Assembly plants run heavy fastening tools at stations where one operator works over a wide area. The tool's weight tires the operator, and its kick twists the wrists. An integrator needs a pillar-mounted handling manipulator arm that carries such a tool while the operator guides it by hand.

The integrator fits the arm to one customer's site after another. Columns, work heights and tool cables differ each time, so swing limits and working height must be set on site with hand tools. The tool's controller comes with clamps for 10 mm T-slots, 45 mm apart. The stations are indoors and dry, and offer the arm neither electricity nor compressed air.

This is a middle-priced product. The maker is a small steel fabrication and machining shop; the volume pays for no casting or moulding tools.

| Need | Target or limit |
|---|---|
| Yearly volume | 60 |
| Tool, stays on the arm | 30 kg |
| Tool's reaction torque, about the vertical | 100 N m, without twisting the tool in the hand |
| Level hand force at the tool, also against a stop | 300 N |
| Working radius | 0.7 m or less to 2.8 m or more |
| Swing about the pillar | up to 280°, limits set in steps of 15° or less |
| Vertical travel | 900 mm or more, at up to 0.5 m/s |
| Tool mount's lowest point | 0.8 m or less above the floor |
| Height setting on site | at least 75 mm up and down |
| Tool let go | stays where it is |
| Footprint | 550 x 550 mm, on concrete that may be drilled |
| Overall height | 4.0 m at most |
| Headroom under the arm, away from the tool's column | 2.4 m |
| Mass without tool | 330 kg at most |
| Tool's cable bundle | 40 mm across |
| Drop if whatever bears the tool's weight fails | 100 mm at most |
| Closing gaps on the vertical travel | 100 mm (ISO 13854, hand) |

## Design

## What hangs on the pillar

I plan for 3.15 m of reach. About 70 kg hangs at the tip: the tool, 7 kg of sliding rod, and some 33 kg of guide, balancer and clamp. That gives 70 x 9.81 x 3.15 = 2.2 kN m at the shoulder. The links and elbow add about 0.8, so 3.0 kN m at rest. A level pull of 300 N, 2.0 m below the shoulder, adds 0.6. Against a swing stop the same hand gives 300 x 3.15 = 945 N m.

A free-standing base that fills the footprint, with 0.275 m to its edge, would need 3.0 / 0.275 = 10.9 kN of weight, or 1.1 t. The mass limit rules that out. The 500 mm square base takes four M12 anchors on a 450 square. Two of them hold 3.6 / (2 x 0.425) = 4.2 kN each, and the integrator must choose studs approved for that in the customer's slab.

## Choosing the layout

| Choice | Taken | Alternative | Why it loses |
|---|---|---|---|
| Vertical travel | straight telescope at the tip | parallelogram forearm | 900 mm of travel on 1,520 mm of link moves the tool 68 mm in radius |
| | | tool on a bare rope | takes no torque |
| Elbow | fork round the outer link | outer link slung below | its 35 mm pin would bend with 1,150 / 4.21 = 273 MPa, against 61 in the fork |
| Shoulder | two bearings, 382 mm apart | one flange unit | its insert swivels, so it holds no tilt |
| Weight | spring balancer | powered hoist | there is no supply |

The elbow's axis stands 108 mm beside the inner link's centre line. The links' half widths add up to 90, so the outer link folds back alongside. Two rubber buffers stop it at 22° and 162° from straight, for radii of 3.15 and 0.61 m.

## A shoulder inside the pillar

The pillar is a 168 x 6 tube. Its top leans by ML/EI = 3.6 mm/m under 3.0 kN m, which lowers the tool by 11 mm. A flange bearing UCF212 sits on top, and a 6310 hangs below it in a carrier tube inside the pillar. Each takes 3.0 / 0.382 = 7.9 kN, or 9.4 with the hand's pull.

The 60 mm shaft (Z = 21,200 mm³) bends with 141 MPa, or 170 with the hand. It is 42CrMo4, which hardens beside a weld. So shaft and hub are welded first, then quenched and tempered together to a yield of 650 MPa, and ground between centres. Both bearing seats then share one axis.

Two polyurethane stops go into any of 36 holes on a 430 circle, so limits move in 10° steps. Two holes apart, they leave 311°.

## An elbow that stays put

Two UCF207 units, 162 mm apart, each carry 1.15 / 0.162 = 7.1 kN at rest. The hand's pull and the brake's push bring that to about 12, and a UCF206 is rated only 11.3. The UCF207 is rated about 15, and takes a 35 mm pin. The loaded arm sags, and its leaning elbow axis wants to turn the outer link with about 7 N m (an estimate). A drag brake answers: a 127 N/mm spring, squeezed by 11 mm, presses a phenolic pad on a 70 mm drum. That holds 0.3 x 1,400 x 0.035 = 15 N m, and costs the operator 10 N square to the outer link. A screw on the inner link's far side sets it.

## A lift that cannot twist

The rod is a size 25 profile rail in two ball carriages, 176 mm apart. Square tube sliding in square tube would need true inside faces, which tube as sold lacks. With the rod down, 300 N at its end asks 300 x 1,429 / 176 = 2.4 kN of one carriage, rated 50 kN.

Two 10 mm pins, 84 mm apart, fix the telescope to the outer link. At the lowest setting they take 300 x 2.16 / 0.084 = 7.7 kN each. Four holes in the tube give three heights, 84 mm apart.

The balancer suits 30 to 40 kg, against 37 for rod and tool. A second link to a lug on the tube holds it if its screw fails.

## If the rope lets go

A free fall of 1 m gives 37 x 9.81 x 1 = 363 J. A buffer that gives 60 mm would push back with 6 kN: 19 kN m at the shoulder, on top of 3.0. The shaft yields at 650 x 21,200 = 13.8 kN m. So the fall must be stopped early.

A toothed rack hangs inside the tube, and a pawl rides in the rod's head. At rest the pawl's weight holds it clear of the teeth against a weak spring. In a fall it weighs nothing, and the spring throws it in. It should trip at about 0.36 g; reaching 0.5 m/s in 0.2 s is 0.25 g. With about 20 N/mm of arm stiffness and 8 mm of slip, the peak is 363 + √(2 x 20 x 363 x 8) = 704 N. Buffers at both ends take only the hand's 5 J.

## The customer's cable

A 60 x 60 duct runs along each link, with 46 mm square openings at its ends. Combs take the strain, and a notched ring near each pivot holds the slack loop. A 45 x 90 slot profile on the pillar takes the controller.

## Pieces and processes at 60 a year

| Pieces | Material | Process and what it asks |
|---|---|---|
| Base, braces, flange, discs, tip plates | S235 | laser-cut flat; close holes drilled or reamed |
| Pillar, links, telescope tube | S355 tube | sawn, drilled; sleeves welded in where bolts cross the links |
| Shoulder shaft | 42CrMo4 | turned with stock for grinding after heat treatment |
| Shaft hub | S355 | milled from flat bar |
| Fork plates | S355 | laser-cut, bored; bolt holes reamed with the link as a set |
| Centring rings, elbow sleeve | S355 | turned |
| Elbow pin, clamp pins | 42CrMo4 | turned from heat-treated bar |
| Guide block | S235 | milled |
| Rod head | 6061 | sawn, drilled, broached, anodised |
| Cheeks, striker, balancer holder | S235 | laser-cut and bent |
| Pawl; rack | 450 HB plate; 42CrMo4 | milled; cut with a standard rack cutter |
| Combs, hose rings | acetal | laser-cut |
| Ducts, lids | PVC | sawn from trunking |
| Duct ends | PA12 | nylon powder printing, so no mould |

Bearings, rail guide, balancer, buffers, stops and hooks are bought.

## Building and looking after it

The welded pillar is anchored and set plumb with four levelling screws. The shoulder is built on the bench, lowered in and bolted down. The elbow is stacked from its lower plate up, and the whole boom is laid on its seat and clamped. The brake goes in from outside. The telescope is filled on the bench, hung on its two pins and clamped.

The brake pad changes with the elbow whole. The carriages are greased through the tube's side. Rope, hook and catch are inspected together; a sharp pull down must lock the rod. Once the rope's pull holds the pawl clear, the catch is tried with a slack rope instead: with the drum locked and the tool jacked up a little, the rod must lock on its way down.

## Check against the brief

| Target | Verdict |
|---|---|
| 60 a year, middle price | no special tooling; not costed |
| Tool 30 kg | met; under about 24 kg it needs a weaker balancer |
| Torque 100 N m | carriages met, 500 N m each. The free pivots still need a side force at the tool: 66 N with the elbow square, about 210 N at full stretch. The tool must be of a kind that starts only with its socket pressed onto the fastener, which then takes this force in place of the hand. To be tested |
| Hand force 300 N | met at the elbow bearings: about 12 kN with the brake's push, against a static rating of about 15. Shaft met: 170 x 1.7 at its fillet = 289 MPa against 650. Stops not shown: their screws are to be worked out, then proof-loaded, for 945 / 0.215 = 4.4 kN at the shoulder and 2.7 kN at the elbow |
| Radius | met: 0.61 to 3.15 m |
| Swing | met: 311°, 10° steps |
| Travel | met: 1,000 mm. For 0.5 m/s, the balancer's maker must confirm its rope speed |
| Lowest point | met: 683 mm, or 767 at the highest setting |
| Height setting | met: 84 mm each way |
| Stays put | elbow 15 against about 7 N m; the shoulder has no brake and relies on a plumb pillar: 1 mm/m out turns it with up to 3 N m. If its friction is less, it needs a drag brake too. To be tested |
| Footprint | met: 500 x 500 mm |
| Overall height | met: 3,624 mm at the highest setting |
| Headroom | met: about 2.65 m |
| Mass | about 293 kg, estimated; to be weighed |
| Cable bundle | met: 46 mm openings in the ducts. The combs just outside stand on 6 mm spacers and leave 41 mm of that height. Spacers of 10 mm would leave 37, and a full 40 mm bundle would have to flatten there |
| Drop | from rest about 40 mm, estimated. Missed at worst when lowering at full speed: up to 90 mm of slip, and about 60 more as the arm dips. A drop test must confirm both. The rope's pull, not the pawl's own weight, must hold the pawl clear, so that a stronger spring can throw it in sooner. Spring and linkage are to be worked out for at most 35 mm of slip, where the arm dips about 42, and the drop test made with them: should the arm dip half as far again, that is still 35 + 63 = 98 |
| Closing gaps | missed at the tube's mouth: 100 mm as the upper buffer is touched, and less as it gives. The top stop must sit lower by that squeeze, still to be worked out; the travel has 100 mm to spare. As drawn, 133 between the rope's ferrule and its guide, or 127 to the level of the guide's screw heads. With the balancer's holder and the lug 70 mm lower on the tube, that would be 127 - 70 = 57. At 27 lower, which leaves just 100, a holder bolt would block the upper grease nipple |

Three more weak spots stay open. Pulling the tool straight in from full stretch takes about 58 N against the brake; the integrator must say whether that will do. A downward jerk of some 130 N trips the catch, which the pawl's linkage to the rope must cure. A hard catch may load the elbow bearings to 1.5 times their rating and dent them, so they are checked afterwards. Their load must be worked out again for the shorter slip, and larger units fitted if it still exceeds the rating.

Still open:

- Drop holds up the release: the model that follows doesn't have the pawl's stronger spring and its linkage to the rope.
- Closing gaps does so too, until the top stop is moved.
- Torque asks nothing of the model, but the integrator must settle the tool's start before an arm is delivered.

design.py (build123d, millimetres) builds the pieces and their assembly, and ends with product, the parts list, where each made piece names the folder of its shop programs. Its other words: bodies: what moves as one, the first standing still; joins: how the copies of a body hold; joints: a tree, each at 0 in the pose drawn; holds_by: the pair that keeps a setting, or hand, or load; stops: copies that meet at the end of a range; couples: gears, screws, belts and cables; springs: their two ends; cables: drawn only; order: each copy with the way it comes from, and how far; show: about six seconds of the product at work; stands: false if it is held, hung or bolted down; mounted: what a wall, door or bench holds; carries: the load of its use; yearly: how many are made in a year; spec: the ratings, loads, sizes and flows of such a product; drives: what moves each axis; tools: tool points with their payload. Part 1 of 4:

FILE: design.py
"""Hand-guided folding handling arm on a floor pillar: shoulder, elbow and a balanced telescope that cannot twist."""
from functools import cache
from math import asin, atan2, cos, degrees, hypot, pi, radians, sin, sqrt, tan

from build123d import *


# ---------------------------------------------------------------- Standard sizes, by thread
PITCH = {4: 0.7, 5: 0.8, 6: 1, 8: 1.25, 10: 1.5, 12: 1.75, 16: 2}
TAP_DRILL = {4: 3.3, 5: 4.2, 6: 5, 8: 6.8, 10: 8.5, 12: 10.2, 16: 14}
CLEAR = {4: 4.5, 5: 5.5, 6: 6.6, 8: 9, 10: 11, 12: 13.5, 16: 17.5}
CAP_HEAD = {5: (8.5, 4), 6: (10, 5), 8: (13, 6), 10: (16, 8), 12: (18, 10), 16: (24, 14)}  # ISO 4762: head, key
LOW_HEAD = {12: (18, 7, 8)}  # DIN 7984: head, height, key
BUTTON_HEAD = {4: (7.6, 2.2, 2.5), 5: (9.5, 2.75, 3), 6: (10.5, 3.3, 4)}  # ISO 7380: head, height, key
SUNK_HEAD, SUNK_KEY = 2.24, {6: 4, 12: 8}  # ISO 10642: head over thread, key
NUT = {6: (10, 5.2), 8: (13, 6.8), 10: (16, 8.4), 12: (18, 10.8)}  # ISO 4032: across flats, height
NYLON_RING = {12: (16.9, 14.4, 3.6)}  # ISO 7040: the collar's foot, top, height
THIN_NUT = {8: 4, 12: 6}  # ISO 4035: height
WASHER = {8: (8.4, 16, 1.6), 10: (10.5, 20, 2), 12: (13, 24, 2.5), 16: (17, 30, 3)}  # ISO 7089: bore, outside, thickness
WEDGE_WASHER = (10.7, 16.6, 2.5)  # DIN 25201 M10, the pair
LEAD_IN, REAMED_PLAY, PILOT_PLAY = 0.5, 0.02, 0.05
WELD_CHAMFER = 2.5  # round a sleeve whose weld is dressed flush

# ---------------------------------------------------------------- Pillar
BASE, BASE_T, BASE_R = 500, 20, 12
BASE_VENT = 60
ANCHOR_SQUARE, LEVEL_SQUARE, ANCHOR_HOLE = 450, 400, 14
ANCHOR_L = 40  # above the floor
ANCHOR_WASHER = (13.5, 44, 4)  # DIN 440 M12
PILLAR_D, PILLAR_L = 168, 2500
PILLAR_WALL = 6
BRACE_T, BRACE_H, BRACE_LOW, BRACE_HEEL, BRACE_TOE, BRACE_NOSE, BRACE_LAND = 10, 450, 258, 194, 267, 35, 10
FOOT_WELD, BRACE_WELD = 6, 4  # legs of the fillet welds
PROFILE_W, PROFILE_D, PROFILE_L, PROFILE_R = 90, 45, 1520, 3  # slot profile 45 x 90, slot 10, with two cores for M12
PROFILE_Z, PROFILE_Y, PROFILE_THREAD = 540, -114.5, 25
SLOT_W, SLOT_LIP, SLOT_ROOM, SLOT_SIDE, SLOT_DEPTH = 10, 4, 20, 7.5, 12.5
PROFILE_WEB, PROFILE_CORE = 2.5, 20
PROFILE_BRACKET_T, PROFILE_COUNTERBORE = 15, (19, 7)
BOSS_D, BOSS_L, BOSS_SUNK = 20, 14, 0.6  # welded into the pillar's wall, for a full thread

# ---------------------------------------------------------------- Shoulder, C1
HEAD_D, HEAD_FLANGE_T, HEAD_HOLE, HEAD_CIRCLE = 280, 15, 146, 245
HEAD_PIN, HEAD_PIN_HOLE, HEAD_PIN_OUT = 10, 10.8, 12
BEARING_PLATE_T = 20
CARRIER_D, CARRIER_BORE, CARRIER_SPIGOT, CARRIER_SPIGOT_L, CARRIER_L, CARRIER_SEAT_L = 120, 98, 116, 14, 365, 31
CARRIER_GAP = 0.6  # its spigot goes into a laser-cut hole
# A ring in the carrier's upper end centres the UCF212 over the 6310, within 0.15 in 382 or under 2 minutes of arc.
CARRIER_PILOT, CARRIER_PILOT_L = 99, 10  # bored after welding
FOOT_BEARING, FOOT_SEAT = (50, 110, 27), 109.97  # 6310: bore, outside, width; its seat is N7
# The load turns with the shaft, so the 6310 is tight outside and slides on the shaft, and the locknut is set to touch it.
FOOT_FLOAT = 3
LOCKNUT_D, LOCKNUT_H, LOCKNUT_PITCH = 70, 14, 1.5  # GUK M50 x 1.5
UCF212 = dict(bore=60, side=175, bolts=143, hole=19, flange=18, boss=150, height=48, seal=118, ring=76, foot=3.6, top=68.7, balls=29, grub=10,
              recess=(161.9, 4))  # the centring recess in its back, as on FY 60
SHOULDER_PILOT = dict(unit=UCF212, seat=CARRIER_PILOT, length=14, bore=90)
# The shaft is 42CrMo4. It is quenched and tempered after welding, as one with its hub, to a yield of 650 MPa; both bearing seats, the fillet
# and the hub's upper face are then ground in one holding, between centres.
SHAFT_HRC, SHAFT_CENTRE, GRIND_STOCK = 30, 6, 0.3
SHAFT_COLLAR, SHAFT_COLLAR_IN, SHAFT_SPIGOT_L, SHAFT_BEVEL = 80, 20, 10, 9  # collar and spigot stand in the hub, welded from both faces
SHAFT_WAIST, SHAFT_TAPER_L, SHAFT_SEAT_L, SHAFT_THREAD_L = 59.5, 6, 85, 20
SHAFT_FILLET = 6  # under the collar: a tenth of the diameter, for twice the fatigue strength that a fold and reach asks
ABUTMENT = (79, 60.1, 8)  # a ring between collar and bearing that clears this fillet: outside, bore, height
SHAFT_RELIEF_D, SHAFT_RELIEF_L = 47.5, 4
SLIP, WELD_GAP = 0.02, 0.2  # a shaft under its bearing, and under a machined hole that it is welded in
DISC_D, DISC_T, DISC_WINDOW, WINDOW_R = 500, 10, 180, 15
DISC_CARRIER_D = 300
DISC_SPACER = (22, 13, 18)  # outside, bore, length
DISC_POST_CIRCLE, DISC_SCREW_CIRCLE, DISC_SCREWS = 204, 280, 12
STOP_CIRCLE, STOP_HOLES, STOP_ANGLES = 430, 36, (110, 290)
STOP_D, STOP_H, STOP_HOLE = 50, 32, 12.5
STOP_BORE = 22
STOP_SLEEVE = (STOP_BORE - 0.2, STOP_HOLE, STOP_H)
HUB_BACK, HUB_FRONT, HUB_W, HUB_T, HUB_GAP = 98, 100, 110, 40, 80
HUB_SCREWS = (130, 70)
HUB_VENT, HUB_VENT_X = 3, 36  # airs the gap between the shaft's two welds in the furnace
STRIKER_T, STRIKER_R, STRIKER_REACH, STRIKER_H, STRIKER_LIFT, STRIKER_BACK_T = 6, 8, 256, 66, 16, 12
NOTCH_R, NOTCH_ANGLE = 26, 14.5
STRIKER_SCREWS, STRIKER_SCREW_Z, STRIKER_SLOT, STRIKER_THREAD = 64, 15, 16, 15
SEAT_L, SEAT_W, SEAT_T, SEAT_R, ADAPTER_R = 200, 180, 15, 10, 3
SEAT_SCREWS = (85, 156)
CAP_W, CAP_T, CAP_R = 132, 8, 8
TIE_X, TIE_SPAN = (-85, -55, 85), 111

# ---------------------------------------------------------------- Inner link and elbow, C2
INNER, INNER_WALL, INNER_TAIL, LINK_R = 100, 5, 100, 3
INNER_NOSE = 38  # beyond the outer fork sleeve, under the plates' wings: 1.5 times its hole, with room for the weld all round
ELBOW_X, ELBOW_Y, FOLD = 1670, -108, -127.5
FORK_X, FORK_T, FORK_L, FORK_BOLTS, FORK_SPARE, FORK_FILLET, FORK_R = 1650, 12, 160, 120, 8, 25, 12
FORK_HOLE, FORK_PREDRILL = 61, 11  # the seat of a bearing's centring ring; the bolt holes before they are reamed
FORK_NOSE, WING_TIP, WING_W, WING_CUT = 120, 150, 58, 40
FORK_BOLT = dict(d=12, length=120, head=18, height=9, key=6, thread=10, tail=16.4)  # ISO 7379 shoulder screw
FORK_SLEEVE_D, FORK_CHAMFER = 25, 3.5  # welded through the link and dressed flush
UCF207 = dict(bore=35, side=117, bolts=92, hole=14, flange=15, boss=98, height=34, seal=80, ring=49, foot=1.5, top=44.4, balls=19, grub=6,
              recess=(106.4, 3.2))  # the centring recess in its back; it differs by make, so the rings are turned to the units bought
ELBOW_PILOT = dict(unit=UCF207, seat=FORK_HOLE, length=10, bore=50)
BUFFER_X, BUFFER_Y, BUFFER_ANGLE = 205, -74, 15
BUFFER_D, BUFFER_L, BUFFER_STUD = 50, 61, 14
BLOCK_W, BLOCK_T, BLOCK_SCREWS, BLOCK_THREAD = 60, 15, 40, 14
ARM_T, ARM_NECK, ARM_W, ARM_R, ARM_FILLET = 8, 20, 60, 40, 12
ARM_ROOT, ARM_ROW_ANGLE, ARM_ROW_PITCH, ARM_EDGE = 100, 60, 22, 15
SLEEVE_D, SLEEVE_L, SLEEVE_BORE, SPACER_D = 50, 90, 35.2, 49  # the bore outlasts the welding
PIN_GROOVE_D, PIN_GROOVE_W, PIN_SCREW_ANGLE = 32, 12, 60  # the set screw's angle from the outer link keeps it off the brake's track
# Drag brake: a spring in the inner link presses a phenolic pad on a drum in the outer link's tail with 1400 N, and holds 0.3 x 1400 N x 35 = 15 N m.
# The loaded arm's sag turns the elbow with about 7 N m; the operator feels 10 N at the tool. A screw on the inner link's far side sets it,
# 2.3 N m a turn, and takes up 7 of wear. With the screw backed off and the cover removed, spring and pad come out and the elbow stays whole.
# The pad adds at most 0.7 kN to the 7 kN on each UCF207, which is rated about 15 kN at rest.
BRAKE_DRUM, BRAKE_DRUM_SCREWS, BRAKE_DRUM_KEYHOLE = (70, SLEEVE_D, 68), 50, 8  # outside, bore, height
BRAKE_WINDOW, BRAKE_WINDOW_ENDS = 44, {1: 30, -1: 12}  # in each side of the tail, for the pad, and on one side for the pin's set screw
BRAKE_SLEEVE_D, BRAKE_SLEEVE_BORE, BRAKE_SLEEVE_HOLE, BRAKE_SLEEVE_NOSE = 38, 32, 38.2, 12  # reamed after welding
BRAKE_PAD_D, BRAKE_PAD_L, BRAKE_PAD_THREAD = 31.85, 55, 12  # an M6 thread in its back draws it out
BRAKE_SPRING = dict(wire=5.5, outer=30, active_coils=5, free_length=61, fitted_length=50)  # 127 N/mm
BRAKE_SEAT, BRAKE_SCREW_L = (31.6, 6), 35
BRAKE_COVER, BRAKE_COVER_T, BRAKE_COVER_SCREWS = (44, 92), 10, 72

# ---------------------------------------------------------------- Outer link and tip clamp
OUTER = 80
OUTER_WALL, OUTER_TAIL, OUTER_GAP = 4, 35, 3
REACH = 1520  # elbow to telescope
TIP_W, TIP_H, TIP_T, PLATE_R = 180, 120, 10, 3
TIP_SCREWS = (150, 35)
CHEEK_L, CHEEK_H, CHEEK_T = 115, 90, 8
CHEEK_R, CHEEK_FLANGE = 10, 48
CHEEK_SLEEVE_D, CHEEK_SLEEVE_WALL, CHEEK_SLEEVE_HOLE = 14, 2.5, 14.2  # welded through the link and dressed flush
CHEEK_BOLT_X, CHEEK_BOLT_SPAN = (-100, -70, -40), 52
CLAMP_W, CLAMP_H, CLAMP_SPAN, CLAMP_BOLT_Z = 100, 110, 80, (42, 12, -42)
CLAMP_SPARE = (60, -20)
# Two pins in the tip plate stand in the tube's back wall, and keep it plumb and at its height without friction: 300 N across the rod's end
# asks 7.4 kN of each, 250 MPa on the wall. Their heads are shut in by the link's end. Four holes in the tube give three working heights.
CLAMP_PIN, CLAMP_PIN_PITCH, CLAMP_PIN_HOLES, CLAMP_PIN_HEAD, CLAMP_PIN_NOSE = 10, 84, 4, (14, 2.5), 3.5
CLAMP_PIN_PRESS, CLAMP_PIN_PLAY = 0.03, 0.05  # in the plate, and in the tube

# ---------------------------------------------------------------- Telescope, Z
TUBE, TUBE_L, TUBE_Z, TUBE_SCREW_DROP = 70, 1650, 1890, 10
TUBE_WALL, TUBE_R = 3, 5  # as sold, its inside is 62.7 to 65.3 across, with round corners; nothing runs on it
# The rod is the rail of a size 25 profile rail guide (ISO 12090-1), and runs in two ball carriages at the tube's mouth.
# Each is rated 50 kN and 500 N m at rest; 300 N across the rod's end asks 2.5 kN of one, and the tool's torque 100 N m.
ROD_W, ROD_T, ROD_Z, ROD_HOLE_END, ROD_HOLE_PITCH = 23, 22, 916, 8, 25
ROD_L, STROKE, ROD_CHAMFER = 1660, 1000, 1
ROD_WAIST = (2, 10, 3)  # the ball track in each side: its middle before the axis, width, depth
CARRIAGE = dict(width=48, length=84, height=36, under=5.5, cap=13, screws=35, thread=8)
CARRIAGE_PITCH, CARRIAGE_COUNTERBORE = 176, (11, 3.6)
GUIDE, GUIDE_L, GUIDE_BORE, GUIDE_CHAMFER, GUIDE_LEAD_IN = 62, 290, 34, 3, 2
GUIDE_SLOT_W, GUIDE_SLOT_L, GUIDE_SLOT_R = 48.1, 276, 11
GUIDE_FRONT_Z, GUIDE_SCREW_SPAN = (96, 172), 42
GUIDE_SIDE_Z = (20, 228)
# Each carriage is greased in place, through a nipple in the side of its upper end cap that stands out through block and tube.
NIPPLE_X, NIPPLE_HOLE, NIPPLE = 17.5, 9, dict(flats=7, stem=15, thread=5, funnel=5, passage=2)
# Both ends of the stroke lie inside the tube. The buffers end the moves of the hand; a fall is stopped by the catch, before it gathers speed.
# The rope bears 25 times its load, and is inspected with its hook and the catch.
HAND_GAP = 100  # stays between collar and tube at the top of the stroke, ISO 13854
LIFT_BUFFER_D, LIFT_BUFFER_L = 56, 100
ROD_HEAD, ROD_HEAD_H, ROD_HEAD_PLAY, ROD_HEAD_PIN, ROD_HEAD_PINS = 55, 40, 0.2, 8, 18
TOP_STOP, TOP_STOP_W, TOP_STOP_SCREWS, TOP_STOP_THREAD = 60, 56, (36, 40), 20
# Fall catch: a round rack hangs in a corner of the tube and runs through the rod's head. A pawl in the head lies clear of it by its own weight,
# against a weaker spring. If rope or hook lets go, the falling pawl weighs nothing, the spring throws it into the teeth, and the load wedges it
# there. A pad under the rack's hanger takes the blow. Lifting the rod frees the pawl. Pawl, pin and rack run dry.
RACK_AT, RACK_D, RACK_FOOT, RACK_FIRST = (20, 20), 10, 10, 18.8  # its foot stands in the guide block; first: its lowest tooth gap
RACK_MODULE, RACK_FLANK, RACK_GAPS = 1.5, 20, 237
RACK_THINNING = 0.85  # leaves the teeth almost pointed, so that the pawl cannot ride over them
RACK_GUIDE, RACK_PASSAGE, RACK_GROOVE = 10.3, 12, 13  # its way through the rod's head, the top stop and the buffers
RACK_SOCKET, RACK_SOCKET_L = 10.5, 25  # in the guide block: it steadies the rack's foot, which sinks as the pad gives
RACK_PAD = (10.5, 20, 32)  # bore, outside, height
RACK_HANGER_W, RACK_HANGER_T, RACK_HANGER_ARM, RACK_HANGER_BORE, RACK_HANGER_HOLE, RACK_PIN = 20, 8, 30, 10.2, 7, 3
RACK_SCREW = dict(d=6, length=RACK_PAD[2] + RACK_HANGER_T, head=10, height=4.5, key=3, thread=5, tail=9.5)  # ISO 7379
RACK_SCREW_THREAD = 12
PAWL_T, PAWL_W, PAWL_LEG, PAWL_HEEL, PAWL_R = 8, 10, (11.5, 17.5), 25.5, 3  # leg and heel from its pivot
PAWL_REACH, PAWL_DROP, PAWL_TIP, PAWL_FLANKS = 22, 24, 0.3, (10, 30)  # its tip from its pivot; the nose's lower and upper flank
PAWL_GAP, PAWL_SWING = 0.6, 8  # to the teeth at rest, and the degrees that take it into them; the sinking load draws it home
PAWL_PIN, PAWL_PIN_L, PAWL_PIN_PLAY, PAWL_PIN_PRESS, PAWL_Z = 5, 16, 0.1, 0.02, 32
PAWL_SLOT_W, PAWL_SLOT_BACK, PAWL_LEDGE, PAWL_LEDGE_DROP = 8.5, 10, 7.5, 8  # the slot and the ledge in it, from the pivot
PAWL_SPRING = dict(wire=0.3, outer=3.6, active_coils=40, free_length=24, fitted_length=18)  # it carries two thirds of the pawl
PAWL_SPRING_ARM, PAWL_SPRING_HOLE = 4.5, 4
COLLAR, COLLAR_T, COLLAR_Z, COLLAR_PLAY, COLLAR_SPARES = 50, 12, 1011, 0.6, 38
STRAP_W, STRAP_T, STRAP_R, STRAP_NOSE = 30, 8, 10, 15
EYE_D, EYE_BORE, EYE_FOOT, EYE_H, EYE_STUD, EYE_TURN = 36, 20, 20, 36, 13, 30  # DIN 580 M8
ROPE_X, ROPE_D = -85, 4
HOOK = dict(length=80, wire=8, low=10, high=16)  # DIN 5299 80 x 8; low, high: radii of its ends' centre line
THIMBLE_R, THIMBLE_WALL, THIMBLE_LEG = 12, 1.2, 26  # the rope's bend, three times its diameter
FERRULE_RISE, FERRULE_L = 36, 14
BALANCER_X, BALANCER_Y, BALANCER_Z, BALANCER_R = -58, -16, 2244, 10
BALANCER_SECTIONS = [(0, 86, 79), (20, 91, 84), (50, 94, 85), (85, 94, 80), (115, 89, 68), (132, 72, 52)]  # along its axle, half height, half width
BALANCER_WALL, BALANCER_AXLE, BALANCER_NOSE, HANGER_THREAD = 3, 20, 115, 20
DRUM_D, DRUM_W, DRUM_TAPER, DRUM_CASE, DRUM_L = 90, 34, 6, 138, 94
LOCK_D, LOCK_CIRCLE, LOCK_HOLES, LOCK_TRAVEL, LOCK_KNOB = 10, 84, 8, 10, (24, 14)  # the balancer's drum lock
SAFETY_LINK = dict(length=57, wire=6, low=10, high=10)  # DIN 56927 quick link 6
SAFETY_X, SAFETY_EYE = -90, (28, 14, 8, 36)  # the balancer's eye: outside, bore, thickness, foot
# The second suspension hangs from a lug that is welded on the tube's side, and passes clear through a notch in the holder.
LUG_W, LUG_T, LUG_HOLE, LUG_AIR, SAFETY_AIR = 32, 6, 10, 3, 4
HOLDER_Z, HOLDER_H, HOLDER_T, HOLDER_R = 2082, 288, 6, 8  # high enough for a hand between ferrule and rope guide
HOLDER_W, HOLDER_WAIST, HOLDER_NECK, HOLDER_STEP, HOLDER_ROUND, HOLDER_ROUND_Z = 126, 112, 84, 178, 130, 88
HOLDER_SPARE, HOLDER_SPARES = 5, 96
HANGER_X, HANGER_L, HANGER_TIP, SHELF_W, SHELF_FROM, SHELF_L, SHELF_HOLE = -120, 105, 44, 124, 24, 76, 20
BALANCER_PLATE_W, BALANCER_PLATE_H, BALANCER_PLATE_Z, BALANCER_BOLT_Z = 98, 226, 2258, (2351, 2278, 2165)
ROPE_GUIDE, ROPE_GUIDE_HOLE, ROPE_GUIDE_SCREWS = (80, 40, 19), 8, 56

# ---------------------------------------------------------------- Cable ways
DUCT, DUCT_WALL, LID_SKIRT = 60, 2, 12
LID_SKIRT_T, LID_BARB, LID_BARB_L, DUCT_PLAY, LID_END_PLAY, DUCT_SCREWS, DUCT_SCREW_END = 1.5, 0.7, 3, 0.1, 0.5, 5, 15
DUCT_END_T, DUCT_END_RIM, DUCT_END_R = 4, 7, 4  # a frame at each end keeps the lid in place
DUCT_TONGUE_L, DUCT_TONGUE_T, DUCT_TONGUE_PLAY = 24, 3, 0.3
INNER_DUCT, OUTER_DUCT = (468, 1100), (400, 900)  # start, length
COMB_L, COMB_H, COMB_T, COMB_TEETH, COMB_GAP, COMB_DEPTH = 45, 100, 6, 7, 5, 12
COMB_EDGE, COMB_SCREWS, COMB_AIR = 10, 50, 8
COMB_SPACER = (10, CLEAR[4], 6)
THIN_T, THIN_R = 4, 4
FLAG_FOOT, FLAG_ARM_W, FLAG_ANGLE, FLAG_ARM, FLAG_L, FLAG_H, FLAG_X = 35, 30, 60, 50, 83, 92, -78
FLAG_SCREW_X, FLAG_SCREW_SPAN = -24, 16
RING_D, RING_HUB, RING_HOLE, RING_TEETH, RING_STEP, RING_HEAD, RING_TAB, RING_SCREWS = 72, 48, 28, 9, 30, 12, (38, 36), (30, 20)
RING_BRACKET_W, RING_BRACKET_EDGE, RING_BRACKET_SCREWS = 60, 11, (20, 36)
SHOULDER_RING = (240, 140, 53)  # place along the link, drop, reach
ELBOW_RING = (312, 82, 69)

# ---------------------------------------------------------------- Places that follow from the sizes
HEAD_Z = BASE_T + PILLAR_L
BEARING_PLATE_Z = HEAD_Z + HEAD_FLANGE_T
SHOULDER_Z = BEARING_PLATE_Z + BEARING_PLATE_T
DISC_CARRIER_Z = SHOULDER_Z + DISC_SPACER[2]
DISC_TOP = DISC_CARRIER_Z + 2 * DISC_T
CARRIER_Z = BEARING_PLATE_Z + CARRIER_SPIGOT_L - CARRIER_L
FOOT_BEARING_Z = CARRIER_Z + CARRIER_SEAT_L - FOOT_BEARING[2]
SHAFT_Z = FOOT_BEARING_Z - SHAFT_THREAD_L
ABUTMENT_Z = SHOULDER_Z + UCF212["top"]
HUB_Z = SHOULDER_Z + HUB_GAP
SEAT_Z = HUB_Z + HUB_T + SEAT_T
LINK_Z = SEAT_Z + SEAT_T + INNER / 2
INNER_END = FORK_X + FORK_BOLTS / 2 + INNER_NOSE
FORK_OUT = INNER / 2 + FORK_T
PIN_L = 2 * (FORK_OUT + UCF207["top"])
STRIKER_X, STRIKER_Z = -HUB_BACK - STRIKER_BACK_T, DISC_TOP + STRIKER_LIFT
FORK_REAM = FORK_BOLT["d"] + REAMED_PLAY  # through both plates and the sleeve, as a set
ELBOW_SPACER = (SPACER_D, SLEEVE_BORE, FORK_OUT + UCF207["foot"] - SLEEVE_L / 2)
TIP_X = REACH - TUBE / 2 - TIP_T
BRAKE_SLEEVE_L = INNER + BRAKE_SLEEVE_NOSE
BRAKE_SPRING_AT = BRAKE_DRUM[0] / 2 + BRAKE_PAD_L  # from the elbow's axis, as the next two
BRAKE_SEAT_AT, BRAKE_COVER_AT = BRAKE_SPRING_AT + BRAKE_SPRING["fitted_length"], INNER / 2 - ELBOW_Y
TUBE_INSIDE = TUBE / 2 - TUBE_WALL
GUIDE_SHIFT = Vector(1, 1) * (TUBE_INSIDE - GUIDE / 2)  # its screws draw the block into one corner of the tube
CARRIAGE_TOP = CARRIAGE["height"] - ROD_T / 2
CARRIAGE_Z = [sum(GUIDE_FRONT_Z) / 2 + k * CARRIAGE_PITCH / 2 for k in (-1, 1)]
LIFT_UP = TUBE_Z - HAND_GAP - COLLAR_Z - COLLAR_T
LIFT_DOWN = STROKE - LIFT_UP
ROD_HEAD_Z = TUBE_Z + GUIDE_L + LIFT_BUFFER_L + LIFT_DOWN
LIFT_BUFFER_Z = (TUBE_Z + GUIDE_L, ROD_HEAD_Z + ROD_HEAD_H)  # one stands on the guide block, one on the rod's head
TOP_STOP_Z = LIFT_BUFFER_Z[1] + LIFT_BUFFER_L + LIFT_UP
PAWL_X = RACK_AT[0] - RACK_D / 2 - PAWL_GAP - PAWL_REACH
PAWL_SPRING_Z = PAWL_Z - PAWL_W / 2 - PAWL_SPRING["fitted_length"]
RACK_Z, RACK_HANGER_Z = TUBE_Z + GUIDE_L - RACK_FOOT, TOP_STOP_Z + TOP_STOP + RACK_PAD[2]
RACK_L, RACK_PITCH = RACK_HANGER_Z + RACK_HANGER_T - RACK_Z, pi * RACK_MODULE
STRAP_H, STRAP_L = COLLAR_Z - ROD_Z, -ROPE_X - ROD_T / 2 + STRAP_NOSE
EYE_CENTRE = EYE_H - EYE_D / 2 + 1
HOOK_Z = EYE_CENTRE + EYE_BORE / 2 - HOOK["wire"]  # hook and thimble, above the strap
THIMBLE_Z = HOOK_Z + HOOK["length"] - HOOK["wire"] + THIMBLE_R - (ROPE_D + 0.4) / 2 - THIMBLE_WALL
THIMBLE_LEAN = degrees(asin((THIMBLE_R - ROPE_D / 2) / FERRULE_RISE))
SAFETY_Y, LUG_Z = (TUBE + LUG_T) / 2, HOLDER_Z + HOLDER_H + LUG_AIR + LUG_W / 2
SAFETY_BEND = SAFETY_LINK["high"] - SAFETY_LINK["wire"] / 2  # the link's inside, which lies on both edges of the lug's hole
SAFETY_LINK_Z = LUG_Z - LUG_HOLE / 2 + SAFETY_BEND - sqrt(SAFETY_BEND ** 2 - LUG_T ** 2 / 4) + SAFETY_LINK["wire"] - SAFETY_LINK["length"]
PROFILE_BRACKET_Z = (PROFILE_Z - PROFILE_BRACKET_T, PROFILE_Z + PROFILE_L)
BOSS_Z = [z + PROFILE_BRACKET_T / 2 for z in PROFILE_BRACKET_Z]
BOTTOM, TOP = (Align.CENTER, Align.CENTER, Align.MIN), (Align.CENTER, Align.CENTER, Align.MAX)
FROM_X, TO_X = (Align.MIN, Align.CENTER), (Align.MAX, Align.CENTER)
X, Y, Z = Vector(1, 0, 0), Vector(0, 1, 0), Vector(0, 0, 1)


def polar(r, angle):
    return r * cos(radians(angle)), r * sin(radians(angle))


def circle_of(d, count, start=0):
    return [polar(d / 2, start + 360 * k / count) for k in range(count)]


def corners(a, b):
    return [(i * a / 2, j * b / 2) for i in (-1, 1) for j in (-1, 1)]


def pair(span):
    return -span / 2, span / 2


def facing(point, way):
    """The place of something at a point, with its own z along the way."""
    return Plane(origin=point, z_dir=way).location


# ---------------------------------------------------------------- Hole patterns, each shared by the pieces that it joins
ANCHORS, LEVELLERS = corners(ANCHOR_SQUARE, ANCHOR_SQUARE), corners(LEVEL_SQUARE, LEVEL_SQUARE)
PROFILE_CORES = [(x, 0) for x in pair(PROFILE_D)]
HEAD_SCREWS, HEAD_PINS = circle_of(HEAD_CIRCLE, 8, 22.5), circle_of(HEAD_CIRCLE, 2, 45)
SHOULDER_BOLTS = corners(UCF212["bolts"], UCF212["bolts"])
DISC_POSTS, DISC_RING = circle_of(DISC_POST_CIRCLE, 4), circle_of(DISC_SCREW_CIRCLE, DISC_SCREWS)
STOP_RING, STOPS = circle_of(STOP_CIRCLE, STOP_HOLES), [polar(STOP_CIRCLE / 2, a) for a in STOP_ANGLES]
HUB_HOLES = corners(*HUB_SCREWS)
STRIKER_HOLES = [(y, HUB_Z + STRIKER_SCREW_Z - STRIKER_Z) for y in pair(STRIKER_SCREWS)]
SEAT_HOLES = [(k * SEAT_SCREWS[0], y) for k in (-1, 0, 1) for y in pair(SEAT_SCREWS[1])]
TIES = [(x, y) for x in TIE_X for y in pair(TIE_SPAN)]
FORK_HOLES = [(x, 0) for x in pair(FORK_BOLTS)]
FORK_SLEEVE_MOUTHS = [(way, Vector(FORK_X + x, y) + way * INNER / 2) for way in (Z, -Z) for x, y in FORK_HOLES]  # face, place
FORK_AXIS = (ELBOW_X - FORK_X, ELBOW_Y)
ELBOW_BOLTS = [(FORK_AXIS[0] + x, FORK_AXIS[1] + y) for x, y in corners(UCF207["bolts"], UCF207["bolts"])]
BRAKE_COVER_HOLES = [(0, y) for y in pair(BRAKE_COVER_SCREWS)]
PIN_SCREW_WAY = Vector(*polar(1, PIN_SCREW_ANGLE))
BLOCKS = {side: Pos(side * BUFFER_X, BUFFER_Y) * Rot(0, 0, -side * BUFFER_ANGLE) for side in (-1, 1)}
BLOCK_HOLES = [(x, BLOCK_T / 2) for x in pair(BLOCK_SCREWS)]
ARM_HOLES = [(x - ARM_ROOT, y + ARM_NECK + ARM_W / 2) for x, y in (polar(k * ARM_ROW_PITCH, ARM_ROW_ANGLE) for k in (-1, 0, 1))]
WING_HOLES = [tuple((block * Pos(side * x, y)).position)[:2] for side, block in BLOCKS.items() for x, y in ARM_HOLES]
CHEEK_HOLES = [(x, y) for x in CHEEK_BOLT_X for y in pair(CHEEK_BOLT_SPAN)]
CHEEK_SLEEVE_MOUTHS = [(way, Vector(TIP_X + x, 0, z) + way * OUTER / 2) for way in (Y, -Y) for x, z in CHEEK_HOLES]  # face, place
TIP_HOLES = [(x, k * TIP_SCREWS[1]) for x in pair(TIP_SCREWS[0]) for k in (-1, 0, 1)]
CLAMP_HOLES = [(x, z) for x in pair(CLAMP_SPAN) for z in CLAMP_BOLT_Z]
CLAMP_SPARES = [(x, CLAMP_SPARE[1]) for x in pair(CLAMP_SPARE[0])]
CLAMP_PINS = [(0, z) for z in pair(CLAMP_PIN_PITCH)]
TUBE_PIN_HOLES = [(-TUBE / 2, 0, LINK_Z - TUBE_Z + (k - (CLAMP_PIN_HOLES - 1) / 2) * CLAMP_PIN_PITCH) for k in range(CLAMP_PIN_HOLES)]
BALANCER_HOLES = [(x, z - BALANCER_PLATE_Z) for x in pair(CLAMP_SPAN) for z in BALANCER_BOLT_Z]
HOLDER_HOLES = [(z - HOLDER_Z, y) for y in pair(CLAMP_SPAN) for z in BALANCER_BOLT_Z]
SHELF_ROPE, HANGER_HOLE = -ROPE_X - TUBE / 2, -HANGER_X - TUBE / 2
ROD_HOLES = [ROD_HOLE_END + k * ROD_HOLE_PITCH for k in range(4)]
ROD_HEAD_HOLES = [ROD_HEAD_H / 2 + z for z in pair(ROD_HEAD_PINS)]
GUIDE_SCREWS = [(way, across * s + Z * z) for way, across, heights in ((X, Y, GUIDE_FRONT_Z), (Y, X, GUIDE_SIDE_Z))
                for z in heights for s in pair(GUIDE_SCREW_SPAN)]  # face, place on it
CARRIAGE_HOLES = corners(CARRIAGE["screws"], CARRIAGE["screws"])
CARRIAGE_SCREWS = [(y, middle + z) for middle in CARRIAGE_Z for y, z in CARRIAGE_HOLES]
CARRIAGE_PORT = Vector(NIPPLE_X, (CARRIAGE["width"] - 1) / 2, (CARRIAGE["length"] - CARRIAGE["cap"]) / 2)
NIPPLES = [Vector(NIPPLE_X, 0, middle + CARRIAGE_PORT.Z) for middle in CARRIAGE_Z]
TOP_STOP_HOLES = [(y, TOP_STOP / 2 + z) for y, z in corners(*TOP_STOP_SCREWS)]
TOP_STOP_RACK = Vector(TUBE_INSIDE + RACK_AT[0], RACK_AT[1], TOP_STOP)
TOP_STOP_RACK_SCREW = TOP_STOP_RACK - Y * RACK_HANGER_ARM
HOLDER_SPARE_HOLES = [(HOLDER_ROUND_Z, y) for y in pair(HOLDER_SPARES)]
COMB_HOLES = [(COMB_EDGE, y) for y in pair(COMB_SCREWS)]
FLAG_HOLES = [(FLAG_SCREW_X, y) for y in pair(FLAG_SCREW_SPAN)]
RING_HOLES = [(-RING_SCREWS[0], y) for y in pair(RING_SCREWS[1])]


def guide_face(way):
    """The middle of a side of the guide block, seen from the rod's axis."""
    return way * (GUIDE / 2 + way.dot(GUIDE_SHIFT))


def duct_screws(duct):
    return [DUCT_SCREW_END + k * (duct[1] - 2 * DUCT_SCREW_END) / (DUCT_SCREWS - 1) for k in range(DUCT_SCREWS)]


def duct_ends(duct):
    """Where a duct ends along the link, and the way into it from there."""
    return (duct[0], 1), (sum(duct), -1)


def comb_backs(duct):
    """Where the two combs of a duct begin along the link, and the way that their teeth point."""
    return (duct[0] - COMB_AIR, -1), (sum(duct) + COMB_AIR, 1)


def comb_screws(duct):
    return [(back + way * x, z) for back, way in comb_backs(duct) for x, z in COMB_HOLES]


def ring_screws(ring, link):
    return [(ring[0] + x, link / 2 - RING_BRACKET_SCREWS[0]) for x in pair(RING_BRACKET_SCREWS[1])]


def side_threads(duct, ring, link):
    """All M4 holes in a link's far wall, as (along, up)."""
    return [(duct[0] + x, 0) for x in duct_screws(duct)] + comb_screws(duct) + ring_screws(ring, link)


# ---------------------------------------------------------------- Features that many pieces share
def holes(d, points, depth=None):
    with Locations(*points):
        Hole(d / 2, depth)


def blind_threads(d, places, depth):
    """Tapped at the major diameter, and drilled three pitches deeper."""
    with Locations(*places):
        Hole(d / 2, depth)
        Hole(TAP_DRILL[d] / 2, depth + 3 * PITCH[d])


def sunk_holes(d, places):
    with Locations(*places):
        CounterSinkHole(CLEAR[d] / 2, SUNK_HEAD * d / 2, counter_sink_angle=90)


def counterbored_holes(d, counterbore, places, depth=None):
    with Locations(*places):
        CounterBoreHole(CLEAR[d] / 2, counterbore[0] / 2, counterbore[1], depth)


def chamfered_holes(d, places, depth, chamfer=WELD_CHAMFER):
    with Locations(*places):
        CounterSinkHole(d / 2, d / 2 + chamfer, depth, counter_sink_angle=90)


def round_off(sketch, points, radius):
    fillet([v for v in sketch.vertices() if any(hypot(v.X - x, v.Y - y) < 0.01 for x, y in points)], radius)


def turned_section(points):
    """Half of a round piece's section, as (radius, z)."""
    with BuildSketch(Plane.XZ) as section:
        Polygon(*points, align=None)
    return section.sketch


def bent_section(outside, t, r):
    """A strip's section in XZ from the corners of its outer face; every bend turns to the left."""
    points = [Vector(x, y) for x, y in outside]
    normals = [Z.cross(b - a).normalized() for a, b in zip(points, points[1:])]
    mitres = [normals[0], *((a + b) / (1 + a.dot(b)) for a, b in zip(normals, normals[1:])), normals[-1]]
    inside = [tuple(p + m * t)[:2] for p, m in zip(points, mitres)]
    with BuildSketch(Plane.XZ) as section:
        Polygon(*outside, *inside[::-1], align=None)
        round_off(section, inside[1:-1], r)
        round_off(section, outside[1:-1], r + t)
    return section.sketch


def hollow_section(side, wall, plane, r=LINK_R):
    with BuildSketch(plane) as section:
        RectangleRounded(side, side, r)
        offset(amount=-wall, mode=Mode.SUBTRACT)
    return section.sketch


def bush_section(outside, bore, length, c=LEAD_IN):
    a, b = bore / 2, outside / 2
    return turned_section([(a + c, 0), (b - c, 0), (b, c), (b, length - c), (b - c, length), (a + c, length), (a, length - c), (a, c)])


def bush(outside, bore, length, c=LEAD_IN):
    with BuildPart() as piece:
        revolve(bush_section(outside, bore, length, c), Axis.Z)
    return piece.part


def tube_length(d, wall, length):
    with BuildPart() as piece:
        with BuildSketch():
            Circle(d / 2)
            Circle(d / 2 - wall, mode=Mode.SUBTRACT)
        extrude(amount=length)
    return piece.part


def pilot_sizes(pilot):
    """A centring ring's flange, its thickness, and its spigot."""
    recess, depth = pilot["unit"]["recess"]
    return recess - PILOT_PLAY, depth - 0.2, pilot["seat"] - PILOT_PLAY


def centring_ring(pilot):
    """Its flange stands in the recess of a flange bearing unit, and its spigot hangs below z = 0."""
    flange, t, spigot = pilot_sizes(pilot)
    a, b, r, foot, c = pilot["bore"] / 2, spigot / 2, flange / 2, -pilot["length"], LEAD_IN
    with BuildPart() as piece:
        revolve(turned_section([(a + c, foot), (b - c, foot), (b, foot + c), (b, 0), (r, 0), (r, t - c), (r - c, t),
                                (a + c, t), (a, t - c), (a, foot + c)]), Axis.Z)
    return piece.part


# ---------------------------------------------------------------- Pillar
def make_base_plate():
    with BuildPart() as piece:
        with BuildSketch():
            RectangleRounded(BASE, BASE, BASE_R)
            Circle(BASE_VENT / 2, mode=Mode.SUBTRACT)
        extrude(amount=BASE_T)
        holes(ANCHOR_HOLE, ANCHORS)
        holes(12, LEVELLERS)
    return piece.part


def make_brace():
    wall = PILLAR_D / 2
    with BuildPart() as piece:
        with BuildSketch():
            Polygon((BRACE_HEEL, 0), (BRACE_TOE, 0), (BRACE_TOE, BRACE_NOSE), (wall + BRACE_LAND, BRACE_H),
                    (wall, BRACE_H), (wall, BRACE_LOW), align=None)
        extrude(amount=BRACE_T)
    return piece.part


def make_pillar():
    with BuildPart() as piece:
        with BuildSketch():
            Circle(PILLAR_D / 2)
            Circle(PILLAR_D / 2 - PILLAR_WALL, mode=Mode.SUBTRACT)
        extrude(amount=PILLAR_L)
        chamfered_holes(BOSS_D, [facing((0, -PILLAR_D / 2, z - BASE_T), -Y) for z in BOSS_Z], 2 * PILLAR_WALL)
    return piece.part


def make_foot_weld():
    wall = PILLAR_D / 2
    with BuildPart() as piece:
        revolve(turned_section([(wall, 0), (wall + FOOT_WELD, 0), (wall, FOOT_WELD)]), Axis.Z)
    return piece.part


def make_toe_weld():
    """Beside a brace's foot, about the middle of its length."""
    with BuildPart() as piece:
        with BuildSketch(Plane.YZ):
            Polygon((0, 0), (BRACE_WELD, 0), (0, BRACE_WELD), align=None)
        extrude(amount=(BRACE_TOE - BRACE_HEEL) / 2, both=True)
    return piece.part


def make_brace_weld():
    """Between a brace and the pillar, about the middle of its length."""
    wall, side = PILLAR_D / 2, BRACE_T / 2
    with BuildPart() as piece:
        with BuildSketch():
            Polygon((wall - BRACE_WELD, side), (wall + BRACE_WELD, side), (wall - BRACE_WELD, side + 2 * BRACE_WELD), align=None)
            Circle(wall, mode=Mode.SUBTRACT)
        extrude(amount=(BRACE_H - BRACE_LOW) / 2, both=True)
    return piece.part


def make_pillar_boss():
    return bush(BOSS_D - WELD_GAP, 10, BOSS_L)


def make_head_flange():
    with BuildPart() as piece:
        with BuildSketch():
            Circle(HEAD_D / 2)
            Circle(HEAD_HOLE / 2, mode=Mode.SUBTRACT)
        extrude(amount=HEAD_FLANGE_T)
        holes(CLEAR[12], HEAD_SCREWS)
        holes(HEAD_PIN_HOLE, HEAD_PINS)
    return piece.part


def profile_section():
    floor = SLOT_ROOM / 2 - (SLOT_DEPTH - SLOT_SIDE)
    half = [(SLOT_W / 2, 0), (SLOT_W / 2, SLOT_LIP), (SLOT_ROOM / 2, SLOT_LIP), (SLOT_ROOM / 2, SLOT_SIDE), (floor, SLOT_DEPTH)]
    slots = [Location((x, -side * PROFILE_D / 2), 90 - side * 90) for x, _ in PROFILE_CORES for side in (1, -1)] + \
            [Location((side * PROFILE_W / 2, 0), side * 90) for side in (1, -1)]
    neck, belly, cell = (PROFILE_D - SLOT_ROOM) / 2 - PROFILE_WEB, (PROFILE_D - PROFILE_CORE) / 2, (PROFILE_D - SLOT_ROOM) / 2 - 2 * PROFILE_WEB
    quarter = [(neck, PROFILE_D / 2 - PROFILE_WEB), (neck, belly - 1), (belly, neck - 1)]  # of the hollow between the cores
    with BuildSketch() as section:
        RectangleRounded(PROFILE_W, PROFILE_D, PROFILE_R)
        with Locations(*slots):
            Polygon(*half, *((-x, y) for x, y in half[::-1]), align=None, mode=Mode.SUBTRACT)
        Polygon(*quarter, *((x, -y) for x, y in quarter[::-1]), *((-x, -y) for x, y in quarter),
                *((-x, y) for x, y in quarter[::-1]), align=None, mode=Mode.SUBTRACT)
        with Locations(*corners(PROFILE_W - 2 * PROFILE_WEB - cell, PROFILE_D - 2 * PROFILE_WEB - cell)):
            Rectangle(cell, cell, mode=Mode.SUBTRACT)
        with Locations(*PROFILE_CORES):
            Circle(TAP_DRILL[12] / 2, mode=Mode.SUBTRACT)
    return section.sketch


def make_slot_profile():
    with BuildPart() as piece:
        extrude(profile_section(), amount=PROFILE_L)
        holes(12, [(x, y, z) for x, y in PROFILE_CORES for z in (0, PROFILE_L)], PROFILE_THREAD)
    return piece.part


def make_profile_bracket():
    with BuildPart() as piece:
        with BuildSketch() as outline:
            with Locations((0, -PROFILE_D / 2)):
                Rectangle(PROFILE_W, -PROFILE_Y, align=(Align.CENTER, Align.MIN))
            round_off(outline, [(x, -PROFILE_D / 2) for x in pair(PROFILE_W)], PROFILE_R)
            with Locations((0, -PROFILE_Y)):
                Circle(PILLAR_D / 2, mode=Mode.SUBTRACT)
        extrude(amount=PROFILE_BRACKET_T)
        counterbored_holes(12, PROFILE_COUNTERBORE, [(x, y, PROFILE_BRACKET_T) for x, y in PROFILE_CORES])
        holes(CLEAR[10], [facing((0, 0, PROFILE_BRACKET_T / 2), -Y)])
    return piece.part

# ---------------------------------------------------------------- Shoulder
def make_bearing_plate():
    with BuildPart() as piece:
        with BuildSketch():
            Circle(HEAD_D / 2)
            Circle(CARRIER_SPIGOT / 2, mode=Mode.SUBTRACT)
        extrude(amount=BEARING_PLATE_T)
        holes(16, SHOULDER_BOLTS)
        holes(12, HEAD_SCREWS + DISC_POSTS)
        holes(HEAD_PIN, HEAD_PINS)
    return piece.part


def make_bearing_carrier():
    out, spigot, bore, seat, c = CARRIER_D / 2, (CARRIER_SPIGOT - CARRIER_GAP) / 2, CARRIER_BORE / 2, FOOT_SEAT / 2, 2 * LEAD_IN
    step, pilot, floor = CARRIER_L - CARRIER_SPIGOT_L, CARRIER_PILOT / 2, CARRIER_L - CARRIER_PILOT_L
    with BuildPart() as piece:
        revolve(turned_section([(seat + c, 0), (out - c, 0), (out, c), (out, step), (spigot, step), (spigot, CARRIER_L - c), (spigot - c, CARRIER_L),
                                (pilot + LEAD_IN, CARRIER_L), (pilot, CARRIER_L - LEAD_IN), (pilot, floor), (bore, floor),
                                (bore, CARRIER_SEAT_L), (seat, CARRIER_SEAT_L), (seat, c)]), Axis.Z)
    return piece.part


def make_shoulder_centring_ring():
    return centring_ring(SHOULDER_PILOT)


def make_disc_spacer():
    return bush(*DISC_SPACER)


def make_disc_carrier():
    with BuildPart() as piece:
        with BuildSketch():
            Circle(DISC_CARRIER_D / 2)
            RectangleRounded(DISC_WINDOW, DISC_WINDOW, WINDOW_R, mode=Mode.SUBTRACT)
        extrude(amount=DISC_T)
        holes(CLEAR[12], DISC_POSTS)
        holes(6, DISC_RING)
    return piece.part


def make_stop_disc():
    with BuildPart() as piece:
        with BuildSketch():
            Circle(DISC_D / 2)
            RectangleRounded(DISC_WINDOW, DISC_WINDOW, WINDOW_R, mode=Mode.SUBTRACT)
        extrude(amount=DISC_T)
        holes(CLEAR[12], DISC_POSTS)
        holes(CLEAR[6], DISC_RING)
        holes(STOP_HOLE, STOP_RING)
    return piece.part


def make_stop_sleeve():
    return bush(*STOP_SLEEVE)


def shaft_outline():
    """The shoulder shaft from its lower end up, as (diameter, z)."""
    foot, seat, head, spigot, c = FOOT_BEARING[0], UCF212["bore"] - SLIP, SHAFT_COLLAR - WELD_GAP, UCF212["bore"] - WELD_GAP, 2 * LEAD_IN
    collar, hub, shoulder = ABUTMENT_Z + ABUTMENT[2] - SHAFT_Z, HUB_Z + SHAFT_COLLAR_IN - SHAFT_Z, SHAFT_THREAD_L + FOOT_BEARING[2] + FOOT_FLOAT
    relief, waist, end = SHAFT_THREAD_L + FOOT_FLOAT - SHAFT_RELIEF_L, collar - SHAFT_SEAT_L, hub + SHAFT_SPIGOT_L
    return [(foot - 2 * c, 0), (foot, c), (foot, relief), (SHAFT_RELIEF_D, relief), (SHAFT_RELIEF_D, relief + SHAFT_RELIEF_L),
            (foot - SLIP, relief + SHAFT_RELIEF_L), (foot - SLIP, shoulder), (SHAFT_WAIST, shoulder), (SHAFT_WAIST, waist - SHAFT_TAPER_L), (seat, waist),
            (seat, collar), (head, collar), (head, hub - c), (head - 2 * c, hub), (spigot, hub), (spigot, end - c), (spigot - 2 * c, end)]


def make_shoulder_shaft():
    outline = [(d / 2, z) for d, z in shaft_outline()]
    centre, end = SHAFT_CENTRE / 2, outline[-1][1]
    with BuildPart() as piece:
        with BuildSketch(Plane.XZ) as section:
            Polygon((0, centre), (centre, 0), *outline, (centre, end), (0, end - centre), align=None)
            round_off(section, [((UCF212["bore"] - SLIP) / 2, ABUTMENT_Z + ABUTMENT[2] - SHAFT_Z)], SHAFT_FILLET)
        revolve(axis=Axis.Z)
    return piece.part


def make_abutment_ring():
    (b, a), h, c = (d / 2 for d in ABUTMENT[:2]), ABUTMENT[2], LEAD_IN
    with BuildPart() as piece:
        revolve(turned_section([(a + c, 0), (b - c, 0), (b, c), (b, h - c), (b - c, h), (a + SHAFT_FILLET, h), (a, h - SHAFT_FILLET), (a, c)]), Axis.Z)
    return piece.part


def make_shaft_hub():
    with BuildPart() as piece:
        with BuildSketch():
            with Locations((-HUB_BACK, 0)):
                Rectangle(HUB_BACK + HUB_FRONT, HUB_W, align=FROM_X)
            Circle(UCF212["bore"] / 2, mode=Mode.SUBTRACT)
        extrude(amount=HUB_T)
        chamfered_holes(SHAFT_COLLAR, [facing((0, 0, 0), -Z)], SHAFT_COLLAR_IN, SHAFT_BEVEL)
        holes(HUB_VENT, [(HUB_VENT_X, 0)])
        holes(12, HUB_HOLES)
        blind_threads(8, [facing((-HUB_BACK, y, STRIKER_SCREW_Z), -X) for y in pair(STRIKER_SCREWS)], STRIKER_THREAD)
    return piece.part


def make_striker():
    with BuildPart() as piece:
        extrude(bent_section([(-STRIKER_REACH, 0), (STRIKER_X, 0), (STRIKER_X, STRIKER_H)], STRIKER_T, STRIKER_R), amount=HUB_W / 2, both=True)
        Cylinder(STRIKER_REACH, STRIKER_H, align=BOTTOM, mode=Mode.INTERSECT)
        holes(2 * NOTCH_R, [polar(STOP_CIRCLE / 2, 180 + side * NOTCH_ANGLE) for side in (-1, 1)])
        with BuildSketch(Plane.YZ.offset(STRIKER_X)):
            with Locations(*((y, z + (STRIKER_SLOT - CLEAR[8]) / 2) for y, z in STRIKER_HOLES)):
                SlotOverall(STRIKER_SLOT, CLEAR[8], rotation=90)
        extrude(amount=-STRIKER_T, mode=Mode.SUBTRACT)
    return piece.part


def make_striker_back():
    """Welded behind the striker's upright and into its bend; it takes a stop's force up to the hub."""
    with BuildPart() as piece:
        Box(HUB_W, STRIKER_H, STRIKER_BACK_T, align=(Align.CENTER, Align.MIN, Align.MIN))
        holes(CLEAR[8], STRIKER_HOLES)
    return piece.part


def make_adapter_plate():
    with BuildPart() as piece:
        with BuildSketch():
            RectangleRounded(SEAT_L, SEAT_W, ADAPTER_R)
        extrude(amount=SEAT_T)
        holes(12, SEAT_HOLES)
        sunk_holes(12, [(x, y, SEAT_T) for x, y in HUB_HOLES])
    return piece.part


def make_seat_plate():
    with BuildPart() as piece:
        with BuildSketch():
            RectangleRounded(SEAT_L, SEAT_W, SEAT_R)
        extrude(amount=SEAT_T)
        holes(CLEAR[12], SEAT_HOLES)
        holes(10, TIES)
    return piece.part


def make_cap_plate():
    with BuildPart() as piece:
        with BuildSketch():
            RectangleRounded(SEAT_L, CAP_W, CAP_R)
        extrude(amount=CAP_T)
        holes(CLEAR[10], TIES)
    return piece.part


# ---------------------------------------------------------------- Links and elbow
def make_inner_link():
    with BuildPart() as piece:
        extrude(hollow_section(INNER, INNER_WALL, Plane.YZ.offset(-INNER_TAIL)), amount=INNER_TAIL + INNER_END)
        chamfered_holes(FORK_SLEEVE_D, [facing(point, way) for way, point in FORK_SLEEVE_MOUTHS], 2 * INNER_WALL, FORK_CHAMFER)
        holes(4, [facing((x, INNER / 2, z), Y) for x, z in side_threads(INNER_DUCT, SHOULDER_RING, INNER)], INNER_WALL)
        chamfered_holes(BRAKE_SLEEVE_HOLE, [facing((ELBOW_X, INNER / 2, 0), Y)], INNER)
        holes(6, [facing((ELBOW_X + x, INNER / 2, z), Y) for x, z in BRAKE_COVER_HOLES], INNER_WALL)
    return piece.part


def make_fork_sleeve():
    return bush(FORK_SLEEVE_D - WELD_GAP, FORK_REAM, INNER)


def make_fork_plate():
    root, edge, wing = FORK_L / 2, INNER / 2, WING_W / 2
    left, right, nose = FORK_AXIS[0] - FORK_NOSE / 2, FORK_AXIS[0] + FORK_NOSE / 2, ELBOW_Y - FORK_NOSE / 2
    wing_outline = [(root, -wing), (WING_TIP - WING_CUT, -wing), (WING_TIP, WING_CUT - wing), (WING_TIP, wing), (root, wing)]
    with BuildPart() as piece:
        with BuildSketch() as outline:
            Polygon((-root, -edge), (left, -edge), (left, nose), (right, nose), *wing_outline, (root, edge), (-root, edge),
                    *((-x, y) for x, y in wing_outline[::-1]), align=None)
            round_off(outline, [(left, -edge)], FORK_FILLET)
            round_off(outline, [(left, nose), (right, nose), (root, wing), (-root, wing), (root, -wing), (-root, -wing)], FORK_R)
        extrude(amount=FORK_T)
        chamfered_holes(FORK_HOLE, [facing((*FORK_AXIS, z), way) for z, way in ((FORK_T, Z), (0, -Z))], FORK_T, LEAD_IN)
        holes(FORK_REAM, FORK_HOLES)
        holes(FORK_SPARE, [(0, 0)])
        holes(12, ELBOW_BOLTS)
        holes(8, WING_HOLES)
    return piece.part


def make_buffer_arm():
    side, back, lean = BLOCK_W / 2, ARM_NECK + ARM_W, ARM_W / 2 / tan(radians(ARM_ROW_ANGLE))
    with BuildPart() as piece:
        with BuildSketch() as outline:
            Polygon((-side, 0), (side, 0), (side, back), (-ARM_ROOT - ARM_EDGE + lean, back),
                    (-ARM_ROOT - ARM_EDGE - lean, ARM_NECK), (-side, ARM_NECK), align=None)
            round_off(outline, [(side, back)], ARM_R)
            round_off(outline, [(-side, ARM_NECK)], ARM_FILLET)
        extrude(amount=ARM_T)
        holes(CLEAR[8], ARM_HOLES)
        holes(CLEAR[6], BLOCK_HOLES)
    return piece.part


def make_buffer_block():
    with BuildPart() as piece:
        Box(BLOCK_W, BLOCK_T, 2 * FORK_OUT, align=(Align.CENTER, Align.MIN, Align.CENTER))
        holes(8, [facing((0, 0, 0), -Y)])
        blind_threads(6, [(x, y, z) for x, y in BLOCK_HOLES for z in pair(2 * FORK_OUT)], BLOCK_THREAD)
    return piece.part


def make_elbow_sleeve():
    with BuildPart() as piece:
        revolve(bush_section(SLEEVE_D - WELD_GAP, SLEEVE_BORE, SLEEVE_L), Axis.Z)
        holes(6, [facing((0, SLEEVE_D / 2, SLEEVE_L / 2), Y)], SLEEVE_D / 2)
    return piece.part


def make_elbow_centring_ring():
    return centring_ring(ELBOW_PILOT)


def make_brake_drum():
    r, middle = BRAKE_DRUM[0] / 2, BRAKE_DRUM[2] / 2
    with BuildPart() as piece:
        revolve(bush_section(*BRAKE_DRUM), Axis.Z)
        holes(6, [facing((-r, 0, middle + z), -X) for z in pair(BRAKE_DRUM_SCREWS)], r)
        holes(BRAKE_DRUM_KEYHOLE, [facing(PIN_SCREW_WAY * r + Z * middle, PIN_SCREW_WAY)], r)
    return piece.part


def make_brake_sleeve():
    with BuildPart() as piece:
        Cylinder(BRAKE_SLEEVE_D / 2, BRAKE_SLEEVE_L, align=BOTTOM)
        chamfered_holes(BRAKE_SLEEVE_BORE, [(0, 0, BRAKE_SLEEVE_L)], BRAKE_SLEEVE_L, LEAD_IN)
    return piece.part


def make_brake_pad():
    """Its face is hollowed to the drum, and is deepest at z = 0."""
    r = BRAKE_DRUM[0] / 2
    with BuildPart() as piece:
        with Locations((0, 0, BRAKE_PAD_L)):
            Cylinder(BRAKE_PAD_D / 2, BRAKE_PAD_L + r / 2, align=TOP)
        chamfer(piece.edges().sort_by(Axis.Z)[-1], LEAD_IN)
        with Locations((0, 0, -r)):
            Cylinder(r, 2 * r, rotation=(90, 0, 0), mode=Mode.SUBTRACT)
        blind_threads(6, [(0, 0, BRAKE_PAD_L)], BRAKE_PAD_THREAD)
    return piece.part


def make_brake_seat():
    with BuildPart() as piece:
        Cylinder(BRAKE_SEAT[0] / 2, BRAKE_SEAT[1], align=BOTTOM)
        chamfer(piece.edges().filter_by(GeomType.CIRCLE), LEAD_IN)
    return piece.part


def make_brake_cover():
    with BuildPart() as piece:
        with BuildSketch():
            RectangleRounded(*BRAKE_COVER, PLATE_R)
        extrude(amount=BRAKE_COVER_T)
        holes(12, [(0, 0)])
        holes(CLEAR[6], BRAKE_COVER_HOLES)
    return piece.part


def make_brake_spring():
    return tube_length(BRAKE_SPRING["outer"], BRAKE_SPRING["wire"], BRAKE_SPRING["fitted_length"])


def make_elbow_spacer():
    return bush(*ELBOW_SPACER)


def make_elbow_pin():
    r, c = (UCF207["bore"] - SLIP) / 2, 2 * LEAD_IN
    low, high = (PIN_L / 2 + z for z in pair(PIN_GROOVE_W))
    with BuildPart() as piece:
        revolve(turned_section([(0, 0), (r - c, 0), (r, c), (r, low), (PIN_GROOVE_D / 2, low), (PIN_GROOVE_D / 2, high), (r, high),
                                (r, PIN_L - c), (r - c, PIN_L), (0, PIN_L)]), Axis.Z)
    return piece.part


def make_outer_link():
    with BuildPart() as piece:
        extrude(hollow_section(OUTER, OUTER_WALL, Plane.YZ.offset(-OUTER_TAIL)), amount=OUTER_TAIL + TIP_X - OUTER_GAP)
        holes(SLEEVE_D, [(0, 0)])
        for side, end in BRAKE_WINDOW_ENDS.items():
            with BuildSketch(Plane.XZ.offset(-side * OUTER / 2)):
                with Locations((end, 0)):
                    SlotOverall(end + OUTER_TAIL + BRAKE_WINDOW, BRAKE_WINDOW, align=TO_X)
            extrude(amount=side * OUTER_WALL, mode=Mode.SUBTRACT)
        chamfered_holes(CHEEK_SLEEVE_HOLE, [facing(point, way) for way, point in CHEEK_SLEEVE_MOUTHS], 2 * OUTER_WALL)
        holes(4, [facing((x, OUTER / 2, z), Y) for x, z in side_threads(OUTER_DUCT, ELBOW_RING, OUTER)], OUTER_WALL)
    return piece.part


def make_cheek_sleeve():
    return tube_length(CHEEK_SLEEVE_D, CHEEK_SLEEVE_WALL, OUTER)
